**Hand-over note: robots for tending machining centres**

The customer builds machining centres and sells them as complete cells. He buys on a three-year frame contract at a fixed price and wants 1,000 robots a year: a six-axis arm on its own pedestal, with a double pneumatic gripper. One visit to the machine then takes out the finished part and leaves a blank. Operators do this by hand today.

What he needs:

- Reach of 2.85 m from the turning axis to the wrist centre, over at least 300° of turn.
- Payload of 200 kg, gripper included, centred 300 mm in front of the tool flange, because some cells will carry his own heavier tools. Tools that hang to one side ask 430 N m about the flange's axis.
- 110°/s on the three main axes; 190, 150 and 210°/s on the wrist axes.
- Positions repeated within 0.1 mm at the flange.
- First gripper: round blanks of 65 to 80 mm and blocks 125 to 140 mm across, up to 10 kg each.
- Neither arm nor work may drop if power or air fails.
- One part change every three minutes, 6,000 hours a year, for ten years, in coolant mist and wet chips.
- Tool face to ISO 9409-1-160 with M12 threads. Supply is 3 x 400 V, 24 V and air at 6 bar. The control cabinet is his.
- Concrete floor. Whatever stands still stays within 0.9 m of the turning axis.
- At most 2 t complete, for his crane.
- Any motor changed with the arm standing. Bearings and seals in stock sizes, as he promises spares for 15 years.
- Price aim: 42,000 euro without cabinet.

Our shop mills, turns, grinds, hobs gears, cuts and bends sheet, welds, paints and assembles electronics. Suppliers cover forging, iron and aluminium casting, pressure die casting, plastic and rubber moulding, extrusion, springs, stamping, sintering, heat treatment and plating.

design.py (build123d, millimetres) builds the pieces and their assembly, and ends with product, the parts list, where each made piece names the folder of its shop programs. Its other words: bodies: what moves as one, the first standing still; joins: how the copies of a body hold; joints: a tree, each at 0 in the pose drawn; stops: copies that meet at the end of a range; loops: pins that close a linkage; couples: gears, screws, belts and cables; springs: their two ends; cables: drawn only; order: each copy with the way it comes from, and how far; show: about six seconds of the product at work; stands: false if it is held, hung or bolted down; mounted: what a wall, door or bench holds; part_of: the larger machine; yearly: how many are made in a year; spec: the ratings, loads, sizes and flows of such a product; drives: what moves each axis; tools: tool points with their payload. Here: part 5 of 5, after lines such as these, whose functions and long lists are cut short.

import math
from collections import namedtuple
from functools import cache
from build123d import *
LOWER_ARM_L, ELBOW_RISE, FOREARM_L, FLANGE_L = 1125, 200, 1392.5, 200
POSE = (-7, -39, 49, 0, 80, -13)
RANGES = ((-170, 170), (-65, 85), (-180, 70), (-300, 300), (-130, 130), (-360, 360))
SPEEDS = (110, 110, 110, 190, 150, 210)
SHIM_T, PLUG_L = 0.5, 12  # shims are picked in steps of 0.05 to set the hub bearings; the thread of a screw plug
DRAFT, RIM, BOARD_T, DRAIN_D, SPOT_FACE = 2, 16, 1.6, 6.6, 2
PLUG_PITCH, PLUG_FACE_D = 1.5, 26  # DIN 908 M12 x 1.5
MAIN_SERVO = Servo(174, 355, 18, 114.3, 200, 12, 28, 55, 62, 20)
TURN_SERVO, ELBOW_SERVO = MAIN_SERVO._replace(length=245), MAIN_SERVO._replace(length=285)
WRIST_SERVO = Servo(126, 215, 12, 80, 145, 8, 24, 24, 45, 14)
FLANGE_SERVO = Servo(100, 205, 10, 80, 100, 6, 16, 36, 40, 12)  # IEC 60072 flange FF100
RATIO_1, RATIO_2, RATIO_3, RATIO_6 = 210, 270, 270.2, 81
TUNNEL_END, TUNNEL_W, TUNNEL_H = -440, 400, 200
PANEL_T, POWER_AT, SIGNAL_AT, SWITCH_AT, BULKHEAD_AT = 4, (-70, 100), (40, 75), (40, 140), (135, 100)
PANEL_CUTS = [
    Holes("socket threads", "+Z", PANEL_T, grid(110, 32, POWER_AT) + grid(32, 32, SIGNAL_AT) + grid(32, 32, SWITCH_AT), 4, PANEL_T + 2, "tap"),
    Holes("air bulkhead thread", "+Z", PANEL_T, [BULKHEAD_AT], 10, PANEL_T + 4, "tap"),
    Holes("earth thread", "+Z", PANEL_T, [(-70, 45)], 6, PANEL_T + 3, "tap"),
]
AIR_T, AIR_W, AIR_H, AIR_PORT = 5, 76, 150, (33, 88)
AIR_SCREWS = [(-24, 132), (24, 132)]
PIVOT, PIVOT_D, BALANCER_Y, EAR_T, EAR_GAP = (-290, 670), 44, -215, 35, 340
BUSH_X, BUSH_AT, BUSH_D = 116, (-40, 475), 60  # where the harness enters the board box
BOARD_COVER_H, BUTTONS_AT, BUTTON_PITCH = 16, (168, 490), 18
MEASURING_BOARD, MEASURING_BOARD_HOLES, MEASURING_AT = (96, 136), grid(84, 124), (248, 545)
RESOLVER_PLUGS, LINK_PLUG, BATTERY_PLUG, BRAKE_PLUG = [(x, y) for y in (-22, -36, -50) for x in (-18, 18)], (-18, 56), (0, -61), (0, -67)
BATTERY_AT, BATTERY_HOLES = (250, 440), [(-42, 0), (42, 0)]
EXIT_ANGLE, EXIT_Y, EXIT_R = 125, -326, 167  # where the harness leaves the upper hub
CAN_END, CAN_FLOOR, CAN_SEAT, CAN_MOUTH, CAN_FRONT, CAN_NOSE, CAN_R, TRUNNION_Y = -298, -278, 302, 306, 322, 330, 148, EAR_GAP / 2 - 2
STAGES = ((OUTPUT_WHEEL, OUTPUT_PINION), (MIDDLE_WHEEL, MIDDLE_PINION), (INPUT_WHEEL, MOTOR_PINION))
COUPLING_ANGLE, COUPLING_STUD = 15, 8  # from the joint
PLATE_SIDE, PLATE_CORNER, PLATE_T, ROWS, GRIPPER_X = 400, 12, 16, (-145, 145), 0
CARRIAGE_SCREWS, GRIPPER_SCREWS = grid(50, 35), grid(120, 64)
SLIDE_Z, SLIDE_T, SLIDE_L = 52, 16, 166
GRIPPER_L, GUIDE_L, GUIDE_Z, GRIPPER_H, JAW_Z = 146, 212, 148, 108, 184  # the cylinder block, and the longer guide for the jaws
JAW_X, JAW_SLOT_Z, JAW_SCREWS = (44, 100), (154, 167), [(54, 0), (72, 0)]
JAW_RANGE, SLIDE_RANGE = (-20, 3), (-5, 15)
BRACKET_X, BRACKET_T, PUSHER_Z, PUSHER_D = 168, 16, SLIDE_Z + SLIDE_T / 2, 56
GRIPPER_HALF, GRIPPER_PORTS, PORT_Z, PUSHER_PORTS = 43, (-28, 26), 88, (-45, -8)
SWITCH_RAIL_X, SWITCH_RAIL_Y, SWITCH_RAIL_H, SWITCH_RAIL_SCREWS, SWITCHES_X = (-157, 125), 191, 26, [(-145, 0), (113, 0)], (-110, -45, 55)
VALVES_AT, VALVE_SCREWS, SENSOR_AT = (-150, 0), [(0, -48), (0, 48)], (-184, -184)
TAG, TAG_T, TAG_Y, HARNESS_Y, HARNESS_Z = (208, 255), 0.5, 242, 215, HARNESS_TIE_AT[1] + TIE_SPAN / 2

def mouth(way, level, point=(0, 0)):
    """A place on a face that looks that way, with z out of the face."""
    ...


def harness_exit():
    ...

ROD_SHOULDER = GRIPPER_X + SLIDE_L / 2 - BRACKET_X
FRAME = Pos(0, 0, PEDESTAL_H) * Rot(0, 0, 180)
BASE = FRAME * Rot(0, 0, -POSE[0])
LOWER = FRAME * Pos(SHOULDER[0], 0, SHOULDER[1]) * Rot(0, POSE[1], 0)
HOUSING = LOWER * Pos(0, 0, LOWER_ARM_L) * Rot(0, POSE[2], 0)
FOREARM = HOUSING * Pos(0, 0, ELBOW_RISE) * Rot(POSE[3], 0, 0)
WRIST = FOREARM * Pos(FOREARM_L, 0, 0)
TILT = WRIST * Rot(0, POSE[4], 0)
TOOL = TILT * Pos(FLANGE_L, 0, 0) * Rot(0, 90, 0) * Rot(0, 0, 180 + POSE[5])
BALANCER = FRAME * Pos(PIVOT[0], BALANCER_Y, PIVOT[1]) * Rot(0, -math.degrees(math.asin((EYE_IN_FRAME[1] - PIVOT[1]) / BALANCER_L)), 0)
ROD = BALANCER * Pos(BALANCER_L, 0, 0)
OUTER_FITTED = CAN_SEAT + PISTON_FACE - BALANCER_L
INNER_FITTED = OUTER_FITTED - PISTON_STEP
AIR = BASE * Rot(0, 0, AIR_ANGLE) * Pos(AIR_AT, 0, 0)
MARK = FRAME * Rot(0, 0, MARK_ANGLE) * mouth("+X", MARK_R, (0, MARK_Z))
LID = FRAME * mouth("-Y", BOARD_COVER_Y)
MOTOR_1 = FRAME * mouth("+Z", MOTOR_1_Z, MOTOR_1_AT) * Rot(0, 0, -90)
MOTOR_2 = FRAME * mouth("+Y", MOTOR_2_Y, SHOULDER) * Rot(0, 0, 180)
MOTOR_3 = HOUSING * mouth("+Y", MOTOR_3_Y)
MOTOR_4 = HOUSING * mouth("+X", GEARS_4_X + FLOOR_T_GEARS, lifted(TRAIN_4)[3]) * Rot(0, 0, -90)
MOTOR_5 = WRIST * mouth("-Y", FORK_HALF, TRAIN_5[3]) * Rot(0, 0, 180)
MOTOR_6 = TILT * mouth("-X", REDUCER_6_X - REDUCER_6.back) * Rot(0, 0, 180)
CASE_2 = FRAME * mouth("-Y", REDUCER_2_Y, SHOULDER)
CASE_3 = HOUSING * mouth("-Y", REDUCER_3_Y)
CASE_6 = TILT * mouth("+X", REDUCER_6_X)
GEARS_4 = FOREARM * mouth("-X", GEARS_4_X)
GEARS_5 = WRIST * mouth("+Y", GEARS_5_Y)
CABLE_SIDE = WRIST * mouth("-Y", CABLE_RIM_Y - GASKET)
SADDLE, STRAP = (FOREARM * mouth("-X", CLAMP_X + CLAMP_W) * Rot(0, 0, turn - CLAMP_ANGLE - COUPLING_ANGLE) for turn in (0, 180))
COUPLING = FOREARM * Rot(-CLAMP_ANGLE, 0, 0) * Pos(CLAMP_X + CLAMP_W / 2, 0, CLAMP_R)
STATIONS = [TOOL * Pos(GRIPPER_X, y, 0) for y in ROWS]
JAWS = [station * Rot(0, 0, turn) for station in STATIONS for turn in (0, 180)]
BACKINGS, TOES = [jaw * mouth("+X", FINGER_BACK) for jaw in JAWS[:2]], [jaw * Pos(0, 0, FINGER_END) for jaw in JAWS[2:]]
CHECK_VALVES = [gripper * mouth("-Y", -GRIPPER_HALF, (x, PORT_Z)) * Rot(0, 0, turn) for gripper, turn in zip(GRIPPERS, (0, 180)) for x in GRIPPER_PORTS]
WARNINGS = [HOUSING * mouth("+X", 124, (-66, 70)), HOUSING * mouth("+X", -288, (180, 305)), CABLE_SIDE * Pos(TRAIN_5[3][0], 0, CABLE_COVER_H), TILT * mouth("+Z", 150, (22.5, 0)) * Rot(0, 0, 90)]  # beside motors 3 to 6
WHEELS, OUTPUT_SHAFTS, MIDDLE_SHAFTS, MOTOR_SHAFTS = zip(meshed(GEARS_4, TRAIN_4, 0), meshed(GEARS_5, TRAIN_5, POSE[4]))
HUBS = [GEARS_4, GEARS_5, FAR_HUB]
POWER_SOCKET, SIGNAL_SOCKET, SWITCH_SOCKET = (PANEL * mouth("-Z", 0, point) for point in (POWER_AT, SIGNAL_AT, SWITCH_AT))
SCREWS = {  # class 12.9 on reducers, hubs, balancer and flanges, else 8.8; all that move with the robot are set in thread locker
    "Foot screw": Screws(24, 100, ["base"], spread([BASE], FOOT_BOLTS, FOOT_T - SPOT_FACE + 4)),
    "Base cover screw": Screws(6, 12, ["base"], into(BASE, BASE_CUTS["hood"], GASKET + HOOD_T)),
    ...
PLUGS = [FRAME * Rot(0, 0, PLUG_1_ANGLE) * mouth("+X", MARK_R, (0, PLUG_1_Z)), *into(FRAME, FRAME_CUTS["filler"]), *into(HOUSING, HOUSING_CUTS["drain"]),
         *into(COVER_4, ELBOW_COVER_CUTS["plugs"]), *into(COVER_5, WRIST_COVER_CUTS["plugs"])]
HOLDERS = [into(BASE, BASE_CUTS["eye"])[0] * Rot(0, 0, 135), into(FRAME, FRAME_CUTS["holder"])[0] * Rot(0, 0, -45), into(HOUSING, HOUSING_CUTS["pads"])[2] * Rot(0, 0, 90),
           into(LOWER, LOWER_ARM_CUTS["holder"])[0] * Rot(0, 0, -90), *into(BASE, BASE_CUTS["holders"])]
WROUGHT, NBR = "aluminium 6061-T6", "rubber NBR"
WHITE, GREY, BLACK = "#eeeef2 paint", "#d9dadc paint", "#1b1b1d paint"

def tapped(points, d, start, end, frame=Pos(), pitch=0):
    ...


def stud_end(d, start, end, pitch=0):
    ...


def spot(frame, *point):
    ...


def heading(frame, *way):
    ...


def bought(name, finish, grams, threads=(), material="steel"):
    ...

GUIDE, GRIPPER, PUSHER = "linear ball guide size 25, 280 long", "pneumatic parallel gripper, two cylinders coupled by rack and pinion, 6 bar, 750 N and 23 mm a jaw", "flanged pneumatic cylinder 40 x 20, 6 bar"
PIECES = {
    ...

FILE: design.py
    "Harness bush": bought("split sealing grommet 60 for eight cables", "black rubber", 55, material=NBR),
    **{name: bought("magnetic oil plug M12x1.5 with bonded seal", finish, 20, stud_end(12, 0, -PLUG_L, PLUG_PITCH)) for name, finish in (("Oil plug", "blackened steel"), ("Painted oil plug", WHITE))},
    "Vent plug": bought("pressure equalising plug M12x1.5", "black plastic", 12, stud_end(12, 0, -PLUG_L, PLUG_PITCH), "PA6"),
    "Cable holder": bought("hinged cable holder 38 with M10 stud", "light grey plastic", 60, stud_end(10, 0, -10), "PA6"),
    "Tag tie": bought("cable tie 3.6 x 250", "white plastic", 1, material="PA6"),
    "Harness tie": {**bought("cable tie 3.6 x 200", "white plastic", 1, material="PA6"), "flexible": True},
    "Hose coupling": bought("keyed angle coupling for air, 16 bar, and 12 poles, 50 V 3 A, with M10 stud", "black plastic", 120, stud_end(10, 0, -COUPLING_STUD), "PA6"),
    "Power socket": bought("keyed heavy-duty socket, 18 x 40 A 500 V + PE + 12 x 10 A", "aluminium", 300, material="aluminium"),
    "Signal socket": bought("keyed round socket, 19 poles, 50 V 3 A", "aluminium", 70, material="aluminium"),
    "Pressure switch socket": bought("keyed round socket, 4 poles, 50 V 3 A", "aluminium", 65, material="aluminium"),
    "Air bulkhead": bought("bulkhead air fitting M10, 16 bar", "brass", 45, stud_end(10, 0, -14), "brass"),
    "Air unit": bought("air preparation unit, 10 bar: coupling, shut-off valve, pressure switch, filter regulator and gauge", "aluminium", 750, tapped(AIR_SCREWS, 6, AIR_T, AIR_T + 8, mouth("+X", 0)), "aluminium"),
    "Battery": bought("primary lithium backup battery pack 7.2 V with protection, thermistor and keyed plug", "black plastic", 210, material="ABS"),
    "Button strip": bought("self-adhesive silicone keypad, six keys", "black rubber", 15, material="silicone"),
    "Warning plate": bought("self-adhesive warning plate 50x30: prop forearm and tool before loosening a screw", "#f2c230 paint", 4, material="aluminium"),
    "Guide rail": bought(GUIDE, "steel", 900),
    "Guide carriage": bought(GUIDE, "steel", 690, tapped(CARRIAGE_SCREWS, 6, SLIDE_Z - PLATE_T, SLIDE_Z - PLATE_T - 9)),
    "Gripper body": bought(GRIPPER, "aluminium", 3700, tapped([(x, PORT_Z) for x in GRIPPER_PORTS], 10, 0, -10, mouth("-Y", -GRIPPER_HALF), 1), "aluminium"),
    "Base jaw": bought(GRIPPER, "blackened steel", 520, tapped(JAW_SCREWS, 8, JAW_Z, JAW_Z - 15)),
    "Gripping insert": bought("hardened round gripping insert 20x6 with M6 stud", "steel", 17, stud_end(6, 0, -10)),
    "Check valve": bought("pilot-operated check valve, elbow M10x1 for 6 tube, 10 bar", "chrome", 35, stud_end(10, 0, -7, 1), "brass"),
    "Pusher barrel": bought(PUSHER, BLACK, 480, material="aluminium"),
    "Pusher rod": bought(PUSHER, "chrome", 160, stud_end(8, ROD_SHOULDER, ROD_SHOULDER - 12)),
    "Valve block": bought("valve island, four 5/2 solenoid valves 24 V 1 W, with switch inputs", "dark grey plastic", 650, material="aluminium"),
    "Part sensor": bought("optical part sensor 24 V 30 mA with M12 stud", "#e8772e plastic", 60, stud_end(12, 0, -12), "PBT-GF30"),
    "Switch rail": bought("sensor rail with three inductive switches 24 V 10 mA", "aluminium", 260, material="aluminium"),
}


def some(name, *numbers):
    return [f"{name}-{k}" for k in numbers]


def first(*names):
    return [f"{name}-1" for name in names]


def every(name, count=0):
    return some(name, *range(1, (count or len(SCREWS[name].places)) + 1))


def share(name, k, shares):
    """The k-th of so many equal shares of a set of screws, counted from 1."""
    size = len(SCREWS[name].places) // shares
    return every(name)[size * (k - 1):size * k]


def rings(title, k):
    return [f"{title} bearing outer ring-{k}", f"{title} bearing inner ring-{k}"]


def shaft_rings(side, k):
    return [f"{end} bearing {side} ring-{k}" for end in ("Floor", "Cover")]


def pinion_rings(side, k):
    return some(f"Pinion bearing {side} ring", 2 * k - 1, 2 * k)


def axle_parts(k):
    return [f"Eccentric axle-{k}", f"Thrust washer-{k}", *pinion_rings("inner", k), *shaft_rings("outer", k)]


def reducer(axis):
    return first(f"Axis {axis} reducer case", f"Axis {axis} reducer output")


MOTORS = {axis: [f"{title} motor-{k}", f"{title} rotor-{k}", f"Main motor seal-{axis}" if axis <= 3 else f"{title} motor seal-{k}"] for axis, (title, k) in enumerate((("Turntable", 1), ("Main", 1), ("Elbow", 1), ("Wrist", 1), ("Wrist", 2), ("Flange", 1)), 1)}
GEARBOXES = ((4, 1, "arm housing"), (5, 2, "forearm"))  # axis, which copy of the gears, the body that holds them
BODIES = {
    "base": first("Floor flange", "Base", "Axis 1 reducer output"),
    "frame": first("Frame", "Axis 1 reducer case", "Axis 1 case seal", "Centre seal", "Stop block", "Zero mark block", "Frame guard", "Harness bush", "Cable bracket", "Guard nut", "Board gasket", "Board cover", "Measuring board", "Brake board", "Battery", "Button strip", "Axis 2 reducer case", "Axis 2 case seal")
    + MOTORS[1][::2] + MOTORS[2][::2] + every("Pivot pin", 2) + every("Pivot bearing inner ring", 2) + every("Oil plug", 2) + every("Painted oil plug", 3) + every("Vent plug", 2) + every("Stop block dowel", 2) + ["Cable holder-2"],
    "lower arm": first("Lower arm", "Axis 2 reducer output", "Axis 3 reducer output", "Eye pin", "Eye pin keeper", "Eye bearing inner ring") + every("Eye spacer", 2) + every("Hub cover", 2) + ["Grommet-1"] + every("Damper", 4) + ["Cable holder-4"],
    "balancer": first("Balancer housing", "Balancer cap", "Core plug", "Guide sleeve", "Outer spring", "Inner spring") + every("Pivot bearing outer ring", 2) + every("Jack hole screw", 4),
    "balancer rod": first("Balancer rod", "Piston", "Eye stud", "Rod eye", "Eye bearing outer ring", "Eye circlip", "Outer eye seal", "Inner eye seal", "Grease nipple"),
    "arm housing": first("Arm housing", "Axis 3 reducer case", "Axis 3 case seal", "Harness plate", "Elbow cover", "Cable tube", "Service tag", "Tag tie", "Harness tie", "Hub bearing outer ring", "Hub seal", "Forearm bearing outer ring", "Forearm seal")
    + MOTORS[3][::2] + MOTORS[4][::2] + every("Cover dowel", 2) + axle_parts(1) + every("Sealing screw", 4) + some("Oil plug", 3, 4, 5) + ["Painted oil plug-4", "Cable holder-3"] + every("Warning plate", 2),
    "forearm": first("Forearm tube", "Forearm shaft", "Forearm bearing inner ring", "Hub bearing inner ring", "Output wheel", "Wheel seal", "Hub shim", "Wrist fork", "Wrist cover", "Cable gasket", "Cable cover") + MOTORS[5][::2] + first("Clamp saddle", "Clamp strap")
    + some("Hub dowel", 1, 2, 5) + some("Cover dowel", 3, 4) + axle_parts(2) + some("Hub bearing outer ring", 2, 3) + some("Hub seal", 2, 3)
    + some("Sealing screw", 5, 6, 7, 8) + some("Damper", 5, 6) + some("Oil plug", 6, 7) + ["Hose coupling-1", "Warning plate-3"],
    "tilt": first("Tilt housing", "Trunnion", "Motor cover", "Axis 6 reducer case", "Axis 6 case seal") + MOTORS[6][::2] + ["Output wheel-2", "Wheel cap-1"]
    + some("Hub dowel", 3, 4) + some("Hub shim", 2, 3) + some("Hub bearing inner ring", 2, 3) + ["Warning plate-4"],
    "tool": first("Tool disc", "Axis 6 reducer output", "Centring ring", "Tool dowel", "Gripper plate", "Valve block", "Part sensor", "Switch rail") + every("Guide rail", 2) + every("Pusher bracket", 2) + every("Pusher barrel", 2),
    **{f"rotor {axis}": [MOTORS[axis][1], f"Axis {axis} input gear-1"] for axis in (1, 2, 3, 6)},
    **{f"rotor {axis}": [MOTORS[axis][1], f"Motor pinion-{k}", f"Cross pin-{k}"] for axis, k, _ in GEARBOXES},
    **{f"output shaft {axis}": [f"Output pinion-{k}", f"Middle wheel-{k}", f"Key-{k}", *pinion_rings("outer", k)] for axis, k, _ in GEARBOXES},
    **{f"middle shaft {axis}": [f"Middle pinion-{k}", f"Input wheel-{k}", f"Key-{k + 2}", *shaft_rings("inner", k)] for axis, k, _ in GEARBOXES},
    **{f"slide {k}": [f"Slide plate-{k}", f"Guide carriage-{k}", f"Gripper body-{k}", f"Pusher rod-{k}", *some("Check valve", 2 * k - 1, 2 * k)] for k in (1, 2)},

    **{f"jaw {k}": [f"Base jaw-{k}", f"Wide jaw-{k}", f"Flat pad-{k}", f"Backing strip-{k}"] for k in (1, 2)},
    **{f"jaw {k + 2}": [f"Base jaw-{k + 2}", f"Finger-{k}", f"Vee pad-{k}", f"Jaw toe-{k}", f"Gripping insert-{k}"] for k in (1, 2)},
}
for screw_name, screw_set in SCREWS.items():
    for part, carrier in enumerate(screw_set.bodies, 1):
        BODIES[carrier] += share(screw_name, part, len(screw_set.bodies))

JOINS = [
    # the pedestal's seams are MAG fillet welds
    *([wall, lid, "weld"] for wall in every("Drum half", 2) + every("Pedestal rib", 4) for lid in first("Floor flange", "Top plate")),
    ["Drum half-1", "Drum half-2", "weld"],
    *([f"Pedestal rib-{k}", f"Drum half-{(k + 1) // 2}", "weld"] for k in (1, 2, 3, 4)),
    *([pin, "Top plate-1", "press"] for pin in first("Guide pin", "Flattened guide pin")),
    *([inner, outer, "press"] for outer, inners in {
        "Frame-1": first("Centre seal", "Harness bush") + every("Stop block dowel", 2),
        "Lower arm-1": first("Eye pin", "Grommet"),
        "Eye pin-1": ["Eye bearing inner ring-1"],
        "Rod eye-1": first("Eye bearing outer ring", "Outer eye seal", "Inner eye seal"),
        "Balancer housing-1": every("Pivot bearing outer ring", 2) + ["Core plug-1"],
        **{f"Pivot pin-{k}": [f"Pivot bearing inner ring-{k}"] for k in (1, 2)},
        "Arm housing-1": first("Hub bearing outer ring", "Hub seal", "Forearm bearing outer ring", "Forearm seal", "Floor bearing outer ring") + every("Cover dowel", 2),
        "Elbow cover-1": first("Cable tube", "Cover bearing outer ring"),
        "Forearm tube-1": ["Forearm bearing inner ring-1"],
        "Forearm shaft-1": some("Hub dowel", 1, 2),
        "Wrist fork-1": some("Hub bearing outer ring", 2, 3) + some("Hub seal", 2, 3) + some("Cover dowel", 3, 4) + ["Floor bearing outer ring-2", "Hub dowel-5"],
        "Wrist cover-1": ["Cover bearing outer ring-2"],
        "Tilt housing-1": some("Hub dowel", 3, 4),
        "Trunnion-1": ["Hub bearing inner ring-3"],
        "Tool disc-1": ["Tool dowel-1"],
        **{f"Output wheel-{k}": [f"Hub bearing inner ring-{k}", seal] for k, seal in enumerate(first("Wheel seal", "Wheel cap"), 1)},
        **{f"Output pinion-{k}": [f"Middle wheel-{k}", *pinion_rings("outer", k)] for k in (1, 2)},
        **{f"Eccentric axle-{k}": pinion_rings("inner", k) for k in (1, 2)},
        **{f"Middle pinion-{k}": [f"Input wheel-{k}", *shaft_rings("inner", k)] for k in (1, 2)},
        **{f"Wrist rotor-{k}": [f"Cross pin-{k}"] for k in (1, 2)},
    }.items() for inner in inners),
    *([saddle, "Forearm tube-1", "clamp"] for saddle in first("Clamp saddle", "Clamp strap")),
    ["Eye circlip-1", "Rod eye-1", "snap"],
    ["Service tag-1", "Tag tie-1", "linked"],
    ["Tag tie-1", "Harness plate-1", "linked"], ["Harness tie-1", "Harness plate-1", "tie"],
    ["Button strip-1", "Board cover-1", "glue"],
    *([f"Warning plate-{k}", under, "glue"] for k, under in enumerate(first("Arm housing", "Arm housing", "Cable cover", "Tilt housing"), 1)),
]


def joint(name, on, moves, frame, way=(0, 0, 1), kind="hinge", **more):
    return {"name": name, "type": kind, "on": on, "moves": moves, "at": spot(frame), "axis": heading(frame, *way), **more}


X, Y, Z, BACK, RIGHT, DOWN = (1, 0, 0), (0, 1, 0), (0, 0, 1), (-1, 0, 0), (0, -1, 0), (0, 0, -1)
LINKS = ["base", "frame", "lower arm", "arm housing", "forearm", "tilt", "tool"]
AXES = [(FRAME * Pos(0, 0, 300), Z), (CASE_2, DOWN), (CASE_3, DOWN), (FOREARM, X), (WRIST, Y), (CASE_6, Z)]
# The ranges are the robot's own. A program for this gripper keeps axis 5 within 110 degrees, where the plate nears the wrist, and axis 6 within the hose's 180.
JOINTS = [
    *(joint(f"axis {k + 1}", LINKS[k], LINKS[k + 1], *AXES[k], range=[end - POSE[k] for end in RANGES[k]]) for k in range(6)),
    *(joint(f"rotor {axis}", on, f"rotor {axis}", frame) for axis, on, frame in ((1, "frame", MOTOR_1), (2, "frame", MOTOR_2), (3, "arm housing", MOTOR_3), (6, "tilt", MOTOR_6))),
    *(joint(f"{title} {axis}", on, f"{title} {axis}", shafts[k - 1], Z if axis == 5 else DOWN) for axis, k, on in GEARBOXES for title, shafts in (("output shaft", OUTPUT_SHAFTS), ("middle shaft", MIDDLE_SHAFTS), ("rotor", MOTOR_SHAFTS))),
    joint("balancer swing", "frame", "balancer", BALANCER, Y),
    joint("balancer stroke", "balancer", "balancer rod", BALANCER * Pos(CAN_SEAT, 0, 0), X, "slide"),
    *(joint(f"slide {k}", "tool", f"slide {k}", station * Pos(0, 0, 32), X, "slide", range=list(SLIDE_RANGE)) for k, station in enumerate(STATIONS, 1)),
    *(joint(f"jaw {k}", f"slide {(k + 1) // 2}", f"jaw {k}", jaw * Pos(72, 0, 115), X, "slide", **({"range": list(JAW_RANGE)} if k % 2 else {})) for k, jaw in enumerate(JAWS, 1)),
]
COUPLES = [
    *({"follows": f"rotor {axis}", "drive": f"axis {axis}", "ratio": ratio, "between": first(f"Axis {axis} input gear", f"Axis {axis} reducer output"), "unit": True} for axis, ratio in ((1, RATIO_1), (2, RATIO_2), (3, -RATIO_3), (6, -RATIO_6))),
    *({"follows": f"{fast} {axis}", "drive": f"{slow} {axis}", "ratio": -wheel.teeth / pinion.teeth, "between": [f"{small}-{k}", f"{large}-{k}"]} for axis, k, _ in GEARBOXES
      for (wheel, pinion), (slow, fast, large, small) in zip(STAGES, (("axis", "output shaft", "Output wheel", "Output pinion"), ("output shaft", "middle shaft", "Middle wheel", "Middle pinion"), ("middle shaft", "rotor", "Input wheel", "Motor pinion")))),
    *({"follows": f"jaw {k + 1}", "drive": f"jaw {k}", "ratio": 1, "between": some("Base jaw", k + 1, k), "unit": True} for k in (1, 3)),
]
# Rated and peak, N m: motor torque x ratio x 0.85 (cycloidal) or 0.94 (spur), and no more than the reducer bears.
# With 200 kg on the flange, weight asks up to 12700 of axis 2, of which the balancer leaves 5900, and up to 5400 of axis 3, whose motor gives 5970
# and whose reducer is rated for its mean load. Axes 4 and 5 need 981, and axis 6 needs 429.
TORQUES = ((4600, 8000), (6400, 17000), (4900, 12250), (1090, 2450), (1090, 2450), (480, 1400))
DRIVES = [
    *({"joint": f"axis {axis}", "by": MOTORS[axis][:2], "rated": rated, "peak": peak, "speed": speed, "brake": True} for axis, ((rated, peak), speed) in enumerate(zip(TORQUES, SPEEDS), 1)),
    *({"joint": f"slide {k}", "by": [f"Pusher barrel-{k}", f"Pusher rod-{k}"], "rated": 630, "peak": 750, "speed": 100} for k in (1, 2)),
    *({"joint": f"jaw {k}", "by": [f"Gripper body-{(k + 1) // 2}", f"Base jaw-{k}"], "rated": 750, "peak": 750, "speed": 100} for k in (1, 3)),  # at a friction of 0.15 each gripper holds 225 N, and is rated for work of 10 kg
]
STOPS = [
    *({"joint": f"slide {k}", "at": end, "between": [f"Pusher rod-{k}", f"Pusher barrel-{k}"]} for k in (1, 2) for end in SLIDE_RANGE),
    *({"joint": f"jaw {k}", "at": end, "between": [f"Base jaw-{k}", f"Gripper body-{(k + 1) // 2}"]} for k in (1, 3) for end in JAW_RANGE),
]


def put(copies, frame, way, travel):
    return {"put": first(copies) if isinstance(copies, str) else copies, "from": heading(frame, *way), "travel": travel}


def drive_in(name, k=1, shares=1):
    places = SCREWS[name].places
    return put(share(name, k, shares), places[(k - 1) * len(places) // shares], Z, SCREWS[name].length + 5)


def from_the_side(name, places, lift, frame):
    """Each copy is brought in square to the frame's z, then along its own axis."""
    outward = [heading(frame, *tuple((frame.inverse() * place).position)[:2], 0) for place in places]
    return [{"put": [f"{name}-{k}"], "path": [[lift * v for v in heading(place)], [300 * v for v in out]]} for k, (place, out) in enumerate(zip(places, outward), 1)]


def drive_in_from_the_side(name, frame):
    return from_the_side(name, SCREWS[name].places, SCREWS[name].length + 8, frame)


def aside(name, start, steps, frame, way, travel):
    return [{"group": name, "steps": [{"put": first(start) if isinstance(start, str) else start}, *steps]}, put(["@" + name], frame, way, travel)]


def fit_motor(axis, frame, travel):
    gear = [put(f"Axis {axis} input gear", frame, DOWN, 45), drive_in("Axis 6 gear screw") if axis == 6 else drive_in("Input gear screw", axis, 3)]
    return [put(MOTORS[axis][2:], frame, Z, travel), *aside(f"motor {axis} with gear", MOTORS[axis][:2], gear, frame, Z, travel), drive_in(f"Axis {axis} motor screw")]


def fit_gearbox(axis, k, frame, motor, title):
    return [
        put(MOTORS[axis][2:], motor, Z, 240),
        *aside(f"motor {axis} with pinion", MOTORS[axis][:2], [put([f"Motor pinion-{k}"], frame, Z, 40), put([f"Cross pin-{k}"], MOTOR_SHAFTS[k - 1], X, 100)], motor, Z, 290),
        drive_in(f"Axis {axis} motor screw"), put(some("Sealing screw", *range(4 * k - 3, 4 * k + 1)), frame, Z, 30),
        put(rings("Floor", k), frame, Z, 50), put(some("Hub dowel", 2 * k - 1, 2 * k), frame, Z, 70),
        *fit_hub(k, f"Output wheel-{k}"), drive_in("Wheel screw", k, 2), put(("Wheel seal", "Wheel cap")[k - 1], frame, Z, 20),
        *aside(f"middle shaft {axis}", [f"Middle pinion-{k}"], [put([f"Key-{k + 2}"], MIDDLE_SHAFTS[k - 1], X, 15), put([f"Input wheel-{k}"], frame, DOWN, 55)], frame, Z, 60),
        *aside(f"output shaft {axis}", [f"Output pinion-{k}"], [
            put([f"Key-{k}"], OUTPUT_SHAFTS[k - 1], X, 15), put([f"Middle wheel-{k}"], frame, Z, 45),
            put(rings("Pinion", 2 * k - 1), frame, DOWN, 35), put(rings("Pinion", 2 * k), frame, Z, 35), put([f"Eccentric axle-{k}"], frame, DOWN, 80)], frame, Z, 90),
        put([f"Thrust washer-{k}"], frame, Z, 20), drive_in("Axle screw", k, 2),  # the play is set before this screw is tightened
        put(rings("Cover", k), frame, Z, 20),  # it comes apart, and its outer ring goes on with the cover
        put(some("Cover dowel", 2 * k - 1, 2 * k), frame, Z, 20), put(f"{title} cover", frame, Z, 60), drive_in(f"{title} cover screw"),
    ]


def fit_hub(k, hub):
    """Seal and cup go into the casting; the cone goes warm onto its hub."""
    frame, (cup, cone) = HUBS[k - 1], rings("Hub", k)
    return [put([f"Hub seal-{k}"], frame, Z, 50), put([cup], frame, Z, 40), put([f"Hub shim-{k}"], frame, Z, 60), *aside(f"hub {k}", [hub], [put([cone], frame, DOWN, 50)], frame, Z, 70)]


ORDER = [
    {"put": ["Floor flange-1"]},
    put(["Drum half-1"], BASE, Z, 50), put(["Drum half-2"], BASE, RIGHT, 100), put(every("Pedestal rib", 4), BASE, Z, 260), put("Top plate", BASE, Z, 50),
    put(every("Anchor stud", 16), BASE, Z, 40), put(every("Anchor washer", 16), BASE, Z, 55), put(every("Anchor nut", 16), BASE, Z, 55), put(first("Guide pin", "Flattened guide pin"), BASE, Z, 30),
    *aside("turntable", "Frame", [
        put("Centre seal", FRAME, DOWN, 30), put("Axis 1 case seal", FRAME, DOWN, 20), put(reducer(1), FRAME, DOWN, 50), drive_in("Axis 1 case screw"),
        put(every("Stop block dowel", 2), FRAME, DOWN, 20), put("Stop block", FRAME, DOWN, 30), drive_in("Stop block screw"), *aside("base", "Base", [put("Stop pin", BASE, Z, 60), drive_in("Stop pin screw"), put(some("Cable holder", 5, 6), BASE, DOWN, 160)], FRAME, DOWN, 140), drive_in("Axis 1 output screw")], BASE, Z, 50),
    *from_the_side("Foot washer", SCREWS["Foot screw"].places, 20, BASE), *drive_in_from_the_side("Foot screw", BASE),
    put("Zero mark block", MARK, Z, 30), drive_in("Zero mark screw"),
    *fit_motor(1, MOTOR_1, 700),
    {"put": ["Cable holder-2"], "path": [[0, 0, 30], [450 * v for v in heading(FRAME, *RIGHT)]]}, put(["Oil plug-2"], FRAME, Z, 700), put("Harness bush", FRAME, BACK, 30),
    put("Axis 2 case seal", CASE_2, Z, 70), put(reducer(2), CASE_2, Z, 170), drive_in("Axis 2 case screw"),
    put(every("Painted oil plug", 3), FRAME, Y, 280), *fit_motor(2, MOTOR_2, 300),
    *aside("lower arm", "Lower arm", [put([*every("Damper", 4), "Cable holder-4"], LOWER, Y, 220), drive_in("Damper screw", 1, 3), drive_in("Damper screw", 2, 3), drive_in("Earth screw", 2, 2)], LOWER, RIGHT, 60),
    drive_in("Axis 2 output screw"),
    # A press closes the cap against the springs; the piston rests on the can's floor with 24 kN.
    # On the robot, jack screws in that floor push the rod out until the eye pin goes in. The order shows the springs at their fitted length
    *aside("balancer", "Balancer housing", [
        put("Core plug", BALANCER, BACK, 20), put(rings("Pivot", 1), BALANCER, Y, 30), put(rings("Pivot", 2), BALANCER, RIGHT, 30),
        *aside("rod and piston", "Balancer rod", [put("Piston", ROD, BACK, 30), drive_in("Piston screw")], BALANCER, X, 560),
        put("Outer spring", BALANCER, X, 640), put("Inner spring", BALANCER, X, 640),
        *aside("cap and sleeve", "Balancer cap", [put("Guide sleeve", BALANCER, X, 110), drive_in("Sleeve screw")], BALANCER, X, 200), drive_in("Balancer cap screw"),
        put("Eye stud", ROD, X, 45), *aside("rod eye", "Rod eye", [
            put(rings("Eye", 1), ROD, RIGHT, 40), put("Eye circlip", ROD, RIGHT, 20), put("Outer eye seal", ROD, RIGHT, 15), put("Inner eye seal", ROD, Y, 15),
            put(["Eye spacer-1"], ROD, RIGHT, 15), put(["Eye spacer-2"], ROD, Y, 15), put("Grease nipple", ROD, Z, 15)], ROD, X, 35)], BALANCER, BACK, 650),
    put(["Pivot pin-1"], FRAME, Y, 65), put(["Pivot pin-2"], FRAME, RIGHT, 65), drive_in("Pivot screw", 1, 2), drive_in("Pivot screw", 2, 2),
    put("Eye pin", LOWER, RIGHT, 180), put("Eye pin keeper", LOWER, BACK, 30), put(every("Jack hole screw", 4), BALANCER, BACK, 25),
    *aside("upper arm", "Arm housing", [
        put("Forearm bearing outer ring", FOREARM, X, 60), put("Forearm seal", FOREARM, X, 25),
        *aside("forearm", "Forearm tube", [put("Forearm bearing inner ring", FOREARM, BACK, 50), put("Forearm shaft", FOREARM, BACK, 20), drive_in("Forearm shaft screw")], FOREARM, X, 450),
        *fit_gearbox(4, 1, GEARS_4, MOTOR_4, "Elbow"), put("Cable tube", GEARS_4, Z, 95), drive_in("Cable tube screw"),
        put("Axis 3 case seal", CASE_3, Z, 20), put(reducer(3), CASE_3, Z, 90), drive_in("Axis 3 case screw")], LOWER, Y, 130),
    drive_in("Axis 3 output screw"), put(["Oil plug-3", "Painted oil plug-4"], HOUSING, Y, 25), *fit_motor(3, MOTOR_3, 450),
    {"put": ["Harness plate-1"], "path": [[4 * v for v in heading(HOUSING, *Y)], [420 * v for v in heading(HOUSING, *X)]]}, drive_in("Harness plate screw"),
    *aside("wrist", "Wrist fork", [
        put(some("Damper", 5, 6), WRIST, X, 330), drive_in("Damper screw", 3, 3),
        *aside("tilt unit", "Tilt housing", [
            put("Axis 6 case seal", TILT, X, 20), *aside("axis 6 drive", reducer(6), fit_motor(6, MOTOR_6, 80), TILT, X, 270), drive_in("Axis 6 case screw"),
            put("Motor cover", TILT, BACK, 80), drive_in("Motor cover screw"), put("Tool disc", TOOL, Z, 20), drive_in("Tool disc screw")], WRIST, X, 260),
        *fit_hub(3, "Trunnion-1"), drive_in("Trunnion screw"), *fit_gearbox(5, 2, GEARS_5, MOTOR_5, "Wrist"), put(["Hub dowel-5"], WRIST, BACK, 20)], WRIST, X, 30),
    *drive_in_from_the_side("Wrist screw", GEARS_4),
    put("Cable gasket", CABLE_SIDE, Z, 20), put("Cable cover", CABLE_SIDE, Z, 30), drive_in("Cable cover screw"),
    put("Grommet", LOWER * harness_exit(), Z, 30), put(every("Hub cover", 2), LOWER, RIGHT, 20), drive_in("Hub cover screw"),
    put("Board gasket", FRAME, Y, 20),
    *aside("board cover", "Board cover", [put(first("Measuring board", "Brake board", "Battery"), LID, Z, 20), drive_in("Board screw"), put("Button strip", LID, DOWN, 25)], FRAME, Y, 60),
    drive_in("Board cover screw"), put("Frame guard", FRAME, Y, 40), put("Cable bracket", FRAME, Y, 40), drive_in("Guard screw"), drive_in("Guard bolt"), put("Guard nut", FRAME, RIGHT, 15),
    *aside("connector plate", "Connector plate", [put(first("Power socket", "Signal socket", "Pressure switch socket", "Air bulkhead"), BASE, BACK, 30), drive_in("Socket screw"), drive_in("Earth screw", 1, 2),
                                                  put(first("Bulkhead nut", "Earth nut"), BASE, X, 30)], BASE, BACK, 40),
    drive_in("Connector plate screw"), put("Base gasket", BASE, Z, 10), put("Base cover", BASE, BACK, 220), drive_in("Base cover screw"),
    *(put([f"Oil plug-{k}"], PLUGS[k - 1], Z, 15) for k in (1, 4, 5, 6, 7)), put(["Vent plug-1"], FRAME, X, 15), put(["Vent plug-2"], FRAME, Y, 15),
    put("Clamp saddle", SADDLE, Y, 100), put("Clamp strap", STRAP, Y, 100), drive_in("Clamp screw"),
    *(put([f"Cable holder-{k}"], HOLDERS[k - 1], Z, 20) for k in (1, 3)), put("Hose coupling", COUPLING, Z, 20),
    {"put": ["Warning plate-1"], "path": [[60 * v for v in heading(HOUSING, *X)], [450 * v for v in heading(HOUSING, *Y)]]},
    *(put([f"Warning plate-{k}"], place, Z, 20) for k, place in enumerate(WARNINGS[1:], 2)),
    put("Air bracket", AIR, Z, 20), drive_in("Air bracket screw"), put("Air unit", AIR, X, 60), drive_in("Air unit screw"),
    put(first("Centring ring", "Tool dowel"), TOOL, Z, 20),
    *aside("gripper", "Gripper plate", [
        put("Switch rail", TOOL, Z, 20), drive_in("Switch rail screw"), put(every("Guide rail", 2), TOOL, Z, 20), drive_in("Rail screw"), put(every("Guide carriage", 2), TOOL, BACK, 255),
        put(every("Slide plate", 2), TOOL, Z, 20), drive_in("Carriage screw"), put(every("Pusher bracket", 2), TOOL, Z, 20), drive_in("Bracket screw"),
        *(put([f"Pusher barrel-{k}", f"Pusher rod-{k}"], TOOL, X, 130) for k in (1, 2)), drive_in("Pusher screw"),
        *(put([f"Gripper body-{k}", *some("Base jaw", 2 * k - 1, 2 * k)], TOOL, Z, 20) for k in (1, 2)), drive_in("Gripper screw"),
        *(put([f"Check valve-{k}"], place, Z, 15) for k, place in enumerate(CHECK_VALVES, 1)),
        put(every("Wide jaw", 2) + every("Finger", 2), TOOL, Z, 20), drive_in("Finger screw"),
        put(every("Flat pad", 2) + every("Backing strip", 2) + every("Vee pad", 2), TOOL, Z, 60), *(drive_in(name, k, 2) for name in ("Pad screw", "Vee pad screw") for k in (1, 2)),
        *(step for k, toe in enumerate(TOES, 1) for step in aside(f"toe {k}", [f"Jaw toe-{k}"], [put([f"Gripping insert-{k}"], toe, BACK, 15)], TOOL, Z, 20)), drive_in("Toe screw"),
        put(first("Valve block", "Part sensor"), TOOL, Z, 20), drive_in("Valve screw")], TOOL, Z, 30),
    drive_in("Gripper plate screw"), put("Service tag", HOUSING, Y, 30), *({"put": [tie], "in_place": "threaded"} for tie in first("Tag tie", "Harness tie")),
]


# ---------------------------------------------------------------- harness
Strand = namedtuple("Strand", "d u v")  # its place in a bundle


def on(body, frame, *points):
    """Stations of a cable: (x, y, z, dx, dy, dz) in a frame."""
    return [(body, Vector(spot(frame, *point[:3])), Vector(heading(frame, *point[3:]))) for point in points]


def held(body, k):
    """Through the k-th cable holder."""
    return on(body, HOLDERS[k - 1], (-16, 0, 44, *X), (16, 0, 44, *X))


def beside(stations, strand):
    """One strand of a bundle that runs through the stations without twist."""
    before, moved = stations[0][2], []
    side = before.cross(Vector(Z)).normalized()
    for body, point, way in stations:
        side = side - (before + way) * (side.dot(way) / (1 + before.dot(way)))
        moved.append((body, point + side * strand.u + side.cross(way) * strand.v, way))
        before = way
    return moved


def backward(stations):
    return [(body, point, -way) for body, point, way in stations[::-1]]


def cable(d, stations, finish="black rubber"):
    return {"d": d, "finish": finish, "through": [[body, [round(v, 2) for v in point], [round(v, 4) for v in way]] for body, point, way in stations]}


def plug(body, motor, servo, offset, along=False):
    """Where a lead enters a motor's plug, from the side or along the motor."""
    z = servo.length - servo.cap / 2
    return on(body, motor, ((servo.side + servo.socket) / 2, offset, z - 0.3 * servo.cap, *Z) if along else (servo.side / 2 + servo.socket, offset, z, *BACK))


def power_pole(k):
    return on("base", POWER_SOCKET, (36 - 12 * k, 7 if k % 2 else -7, -22, *DOWN))


def board_plug(point):
    return on("frame", LID * Pos(*MEASURING_AT), (*point, BOARD_T + 2, *Z), (*point, BOARD_T + 25, *Z))


POWER = {1: Strand(12, -8, 0), 2: Strand(12, 6, -7), 3: Strand(12, -3, -4), 4: Strand(9, 13, -4), 5: Strand(9, 6, -11), 6: Strand(9, -12, 2)}
RESOLVER = {1: Strand(6, 13, 9), 2: Strand(6, 14, -1), 3: Strand(6, -4, 6), 4: Strand(6, -3, -14), 5: Strand(6, -12, -7), 6: Strand(6, -9, 10)}
EARTH, AIR_LINE, TOOL_LEAD, LINK, BRAKES = Strand(4, -9, -12), Strand(14, 7, 7), Strand(7, -2, 13), Strand(7, 3, 14), Strand(9, 5, 5)
INTO_THE_ARM = [
    *held("base", 5), *on("base", BASE, (-14, -14, 235, *Z)),
    *on("frame", FRAME, (-14, -14, 415, *Z)), *held("frame", 2),
    # it follows the balancer's rod into the hub, and lies along the hub's rim: this bight is the slack for axis 2
    *on("lower arm", LOWER, (-150, BALANCER_Y, -180, 1, 0, 0), (20, -235, -135, 1, -0.1, 0.3), (150, -250, 30, *Z)),
]
UP_THE_ARM = INTO_THE_ARM + [
    *on("lower arm", LOWER, (70, -275, 480, -0.3, -0.1, 1)), *held("lower arm", 4),
    *on("lower arm", LOWER, (20, -325, 900, *Z), (0, EXIT_Y - 2, LOWER_ARM_L - 20, -0.3, 0, 1)), *on("lower arm", LOWER * harness_exit(), (0, 0, -30, *Z), (0, 0, 12, *Z)),
    *on("arm housing", HOUSING, (-225, -300, 170, 0.5, 0.3, 1), (-10, -215, 345, 1, 0.5, 0.25)), *held("arm housing", 3),
    *on("arm housing", HOUSING, (100, 112, 280, -0.05, 0.45, -1), (110, 160, 140, 0.15, 0.25, -1)),
]
PAST_MOTOR_3 = UP_THE_ARM + on("arm housing", HOUSING, (128, 198, 40, -0.05, 0.3, -1), (50, HARNESS_Y, HARNESS_Z, *BACK))
INTO_THE_FOREARM = PAST_MOTOR_3 + [
    *on("arm housing", HOUSING, (-130, HARNESS_Y, -40, *BACK), (-320, 160, -15, -1, -0.4, 0.3), (-475, 55, 115, -0.1, -0.55, 0.83), (-392, 0, ELBOW_RISE, *X)),
    *on("forearm", FOREARM, (130, 0, 0, *X)),
]
TO_THE_WRIST = INTO_THE_FOREARM + on("forearm", FOREARM, (700, 0, 0, *X))
UP_AXIS_1 = held("base", 6) + on("base", BASE, (17, 19, 235, *Z)) + on("frame", FRAME, (17, 19, 405, *Z))
FROM_THE_BOARDS = on("frame", FRAME, (232, 70, 490, *RIGHT), (BUSH_X + 34, *BUSH_AT, *BACK), (BUSH_X - 6, *BUSH_AT, *BACK))
TO_MOTOR_2 = on("frame", FRAME, (112, 85, 545, *Y), (112, 170, 545, *Y), (111, 238, 625, 0, 0.05, 1), (108, 290, 715, 0.1, 0.7, 0.7))


def supply(axis, way):
    return power_pole(axis) + beside(way, POWER[axis])


def feedback(axis, way=()):
    return board_plug(RESOLVER_PLUGS[axis - 1]) + beside(FROM_THE_BOARDS, RESOLVER[axis]) + (on("frame", FRAME, (35, -28 - RESOLVER[axis].u, 497 + RESOLVER[axis].v, -1, -0.2, 0.25)) + beside(way, RESOLVER[axis])[4:] if way else [])


def to_motor_5(z):
    return on("forearm", WRIST, (-440, 8, z, *X)) + plug("forearm", MOTOR_5, WRIST_SERVO, -z, True)


def to_motor_6(z, offset):
    cheek = on("forearm", WRIST, (-440, -8, z, *X), (-381, -67, z, *RIGHT), (-381, -108, z, *RIGHT), (-338, -151, z, *X), (-43, -156, z, *X), (0, -115, z, *Y))
    return cheek + on("tilt", WRIST, (0, -91, z, *Y)) + on("tilt", TILT, (-39, -51, -offset, *BACK)) + plug("tilt", MOTOR_6, FLANGE_SERVO, -offset, True)


def to_the_coupling(strand, offset):
    return beside(INTO_THE_FOREARM, strand) + on("forearm", FOREARM, (280, 76, offset, 0.7, 0.7, 0.1), (400, 108, 50 + offset, 1, -0.2, 0.6)) + on("forearm", COUPLING, (-30, -offset, 19, *X))


def air_tubes(k):
    """From the valve block to one gripper and its pusher."""
    side, slide = (-1, 1)[k], f"slide {k + 1}"
    valves = sorted(CHECK_VALVES[2 * k:2 * k + 2], key=lambda place: (TOOL.inverse() * place).position.X)
    grip = [on("tool", TOOL, (-165 - 9 * n, side * 39, 66, 0, side, 0), (-160 - 9 * n, side * 165, 108, 0.2, side, 0.2)) + on(slide, STATIONS[k], (-115 + 79 * n, side * (66 + 16 * n), PORT_Z + 8 + 10 * n, *X))
            + on(slide, valve, (-20, 0, 16, *X)) for n, valve in enumerate(valves)]
    push = [on("tool", TOOL, (VALVES_AT[0] + 38, side * (30 - 20 * n), PUSHER_Z, *X), (60, side * (50 - 20 * n), PUSHER_Z, *X), (BRACKET_X + x, ROWS[k] - side * PUSHER_D / 2, PUSHER_Z, 0, side, 0)) for n, x in enumerate(PUSHER_PORTS)]
    return grip + push


CABLES = [
    cable(POWER[1].d, supply(1, UP_AXIS_1) + plug("frame", MOTOR_1, TURN_SERVO, -7, True)),
    cable(RESOLVER[1].d, feedback(1) + on("frame", FRAME, (32, 10, 580, -0.1, 0.5, 1)) + plug("frame", MOTOR_1, TURN_SERVO, 8, True)),
    cable(POWER[2].d, supply(2, UP_AXIS_1) + on("frame", FRAME, (70, 15, 515, 1, 0.3, 0.6)) + TO_MOTOR_2 + plug("frame", MOTOR_2, MAIN_SERVO, -5)),
    cable(RESOLVER[2].d, feedback(2) + on("frame", FRAME, (78, -5, 515, 0.1, 0.6, 0.8)) + beside(TO_MOTOR_2, Strand(6, 0, 10)) + plug("frame", MOTOR_2, MAIN_SERVO, 7)),
    cable(POWER[3].d, supply(3, UP_THE_ARM) + on("arm housing", HOUSING, (97, 161, 0.3 * ELBOW_SERVO.cap, *DOWN))),
    cable(RESOLVER[3].d, feedback(3, UP_THE_ARM) + on("arm housing", HOUSING, (97, 146, 0.3 * ELBOW_SERVO.cap, *DOWN))),
    cable(POWER[4].d, supply(4, PAST_MOTOR_3) + plug("arm housing", MOTOR_4, WRIST_SERVO, -5)),
    cable(RESOLVER[4].d, feedback(4, PAST_MOTOR_3) + plug("arm housing", MOTOR_4, WRIST_SERVO, 6)),
    cable(POWER[5].d, supply(5, TO_THE_WRIST) + to_motor_5(5)),
    cable(RESOLVER[5].d, feedback(5, TO_THE_WRIST) + to_motor_5(-6)),
    cable(POWER[6].d, supply(6, TO_THE_WRIST) + to_motor_6(0, -3)),
    cable(RESOLVER[6].d, feedback(6, TO_THE_WRIST) + to_motor_6(-9, 7)),
    cable(LINK.d, on("base", SIGNAL_SOCKET, (5, 0, -18, *DOWN)) + beside(UP_AXIS_1, LINK) + backward(board_plug(LINK_PLUG) + beside(FROM_THE_BOARDS, LINK))),
    cable(BRAKES.d, power_pole(0) + beside(UP_AXIS_1, BRAKES) + backward(on("frame", LID * Pos(*BUTTONS_AT), (0, -BRAKE_PLUG[1], BOARD_T + 2, *Z)) + beside(FROM_THE_BOARDS, BRAKES))),
    cable(3, board_plug(BATTERY_PLUG) + on("frame", LID * Pos(*BATTERY_AT), (-1, 27, 52, *RIGHT), (0, 11, 36, *DOWN))),
    cable(4, on("base", BASE, (-422, -82, 87, *X), (-400, -76, 66, *DOWN), (-434, *PANEL_CUTS[2].points[0], *BACK)), "#9db53a plastic"),  # protective earth
    cable(EARTH.d, on("base", BASE, (-434, *PANEL_CUTS[2].points[0], *X)) + beside(INTO_THE_ARM[:-2], EARTH) + on("lower arm", LOWER, (-25, -245, -105, 0.6, 0, 0.8)) + on("lower arm", SCREWS["Earth screw"].places[1], (0, 0, 6, *DOWN)), "#9db53a plastic"),  # earth of the lower arm
    cable(AIR_LINE.d, on("base", BASE, (TUNNEL_END + 10, *BULKHEAD_AT, *X)) + to_the_coupling(AIR_LINE, -4)),
    cable(TOOL_LEAD.d, on("base", SIGNAL_SOCKET, (-5, 0, -18, *DOWN)) + to_the_coupling(TOOL_LEAD, 8)),
    cable(32, on("forearm", FOREARM, (245, 47, -2, 0.85, 0.55, 0)) + to_the_coupling(AIR_LINE, 0)[-2:], "#3a3a40 rubber"),  # the sleeve that guards both from the window's edge
    cable(32, on("forearm", COUPLING * Rot(0, 0, 60), (30, 0, 19, *X)) + on("forearm", FOREARM, (850, 325, -265, 1, 1, -1), (950, 355, -445, 0.25, -0.4, -1), (1010, 200, -540, 0.35, -1, 0), (1070, -20, -430, 0.7, -0.75, 1))
          + on("tool", TOOL, (VALVES_AT[0] - 38, -20, 52, *X)), "#8e8e98 rubber"),  # sleeved tool hose, 1420 long: with its end bends the wrist asks 1375 at most
    cable(10, on("base", AIR, (AIR_PORT[0], 48, AIR_PORT[1], *Y)) + on("base", HOLDERS[0], (0, 0, 50, *X))
          + on("base", BASE, (30, 450, 6, -1, 0.1, 0), (-125, 405, 40, -1, -0.4, 0.8), (-260, 355, 118, -1, -0.3, 0.15), (-700, 255, 72, -1, -0.15, 0), (-765, 190, 85, *RIGHT), (-700, *BULKHEAD_AT, *X), (TUNNEL_END - 32, *BULKHEAD_AT, *X))),  # air supply
    cable(5, on("base", AIR, (AIR_PORT[0], -58, AIR_PORT[1], *RIGHT)) + on("base", BASE, (500, -130, 125, -0.2, -1, 0), (300, -400, 90, -0.8, -0.5, -0.2), (0, -450, 3, *BACK), (-380, -360, 95, -1, 0.4, 0), (-790, -130, 100, *Y), (-640, *SWITCH_AT, *X))
          + on("base", SWITCH_SOCKET, (0, 0, 24, *DOWN))),  # pressure switch
    cable(5, on("base", SWITCH_SOCKET, (0, 0, -18, *DOWN)) + on("base", BASE, (-398, SIGNAL_AT[0], 111, *DOWN), (TUNNEL_END - PANEL_T + 18, SIGNAL_AT[0], SIGNAL_AT[1] + 8, *BACK))),  # on to two poles of the signal socket
    *(cable(6, way, "#3c66b0 plastic") for k in (0, 1) for way in air_tubes(k)),
    *(cable(3, on("tool", TOOL, (-130, side * 20, 74, *Z), (-90, side * 45, 112, 1, side * 0.5, 0)) + on(f"slide {k + 1}", STATIONS[k], (-14, -side * 43, 118, 0, side, 0))) for k, side in enumerate((-1, 1))),  # jaw switches
    cable(4, on("tool", TOOL, (SENSOR_AT[0], -39, 56, *RIGHT), (SENSOR_AT[0], SENSOR_AT[1] + 11, 56, *RIGHT))),
    cable(4, on("tool", TOOL, (-169, -39, 46, *RIGHT), (-169, -162, 46, *RIGHT), (SWITCH_RAIL_X[0], -SWITCH_RAIL_Y, 35, *X))),
]

product = {
    "name": "Six-axis machine tending robot, 2.85 m reach, on a pedestal",
    "yearly": 1000,
    "pieces": PIECES,
    "bodies": BODIES,
    "joins": JOINS,
    "joints": JOINTS,
    "stops": STOPS,
    "loops": [{"between": ["balancer rod", "lower arm"], "at": spot(ROD), "axis": heading(ROD, *Y)}],
    "couples": COUPLES,
    "springs": [{"copy": copy, "from": ["balancer", spot(BALANCER, CAN_SEAT, 0, 0)], "to": ["balancer rod", spot(BALANCER, CAN_SEAT - length, 0, 0)]} for copy, length in (("Outer spring-1", OUTER_FITTED), ("Inner spring-1", INNER_FITTED))],
    "drives": DRIVES,
    "tools": [{"on": "Tool disc-1", "at": spot(TOOL, 0, 0, 300), "payload_kg": 200}],
    # Rails, all from the cabinet through the power and signal sockets at the rear of the base:
    #   Motor power, 3 x 400 V from six drives, on 40 A contacts: motors 1 to 3 take 14 A, 38 A peak, on 4 mm2; motors 4 and 5 take 7 A, 16 A peak,
    #     and motor 6 takes 5 A, 15 A peak, on 1.5 mm2. Each motor has its own lead, whose earth core bonds the casting that carries it.
    #     The base and the lower arm carry no motor, and have an earth lead and screw each.
    #   Brake supply, 24 V 5 A: the cabinet's brake contactor feeds the brake board. Its six outputs (1 A on axes 1 to 3, 0.6 A on 4 to 6) return in the
    #     same lead to the power socket, and go on in the motor leads. Each button lifts one brake from the service supply.
    #   Logic, 24 V 0.3 A, and the RS-485 link reach the measuring board. It excites and reads each resolver through a screened lead
    #     of its own, and chains the motors' PTCs to two poles of the link, for the cabinet's relay. The 7.2 V battery keeps its revolution counts.
    #   The air unit's pressure switch has a socket of its own, which is wired on to the signal socket.
    #   Tool, 24 V 1 A, and air at 6 bar run in the harness to the forearm's window, then in the sleeved hose to the valve block, which feeds
    #     grippers and pushers and reads the jaw switches, the switch rail and the part sensor. Check valves keep the grippers shut if the air fails.
    #   Each rail has its fuse in the cabinet. The stop buttons are on cabinet and pendant: both channels drop the motor contactors and the brake contactor.
    "cables": CABLES,
    "order": ORDER,
    "show": [
        {"move": {"axis 1": 55, "axis 2": 74, "axis 3": -24, "axis 5": -50, "axis 6": 40}, "seconds": 1.5},
        {"move": {"jaw 3": -18}, "seconds": 0.4},
        {"move": {"axis 1": -20, "axis 2": 30, "axis 3": -40, "axis 5": 10, "axis 6": 13}, "seconds": 1.2},
        {"move": {"axis 1": -85, "axis 2": 64, "axis 3": -44, "axis 4": 60, "axis 5": -120, "axis 6": -45}, "seconds": 1.5},
        {"move": {"jaw 1": -18}, "seconds": 0.4},
        {"move": {"axis 6": 135, "slide 2": 14}, "seconds": 1.3},
        {"move": {"jaw 3": 0}, "seconds": 0.4},
        {"move": {"axis 1": 0, "axis 2": 0, "axis 3": 0, "axis 4": 0, "axis 5": 0, "axis 6": 0, "slide 2": 0}, "seconds": 1.5},
    ],
    "stands": False,
    "mounted": ["Floor flange-1", *every("Anchor stud", 16)],
    "part_of": "machine tending cell",
    "spec": {"grams": 1620000, "mates": [["Tool disc-1", "PCD 160"]], "loads": [{"on": "Tool disc-1", "newtons": 1962, "way": [0, 0, -1], "at": spot(TOOL, 0, 0, 300)}]},
}
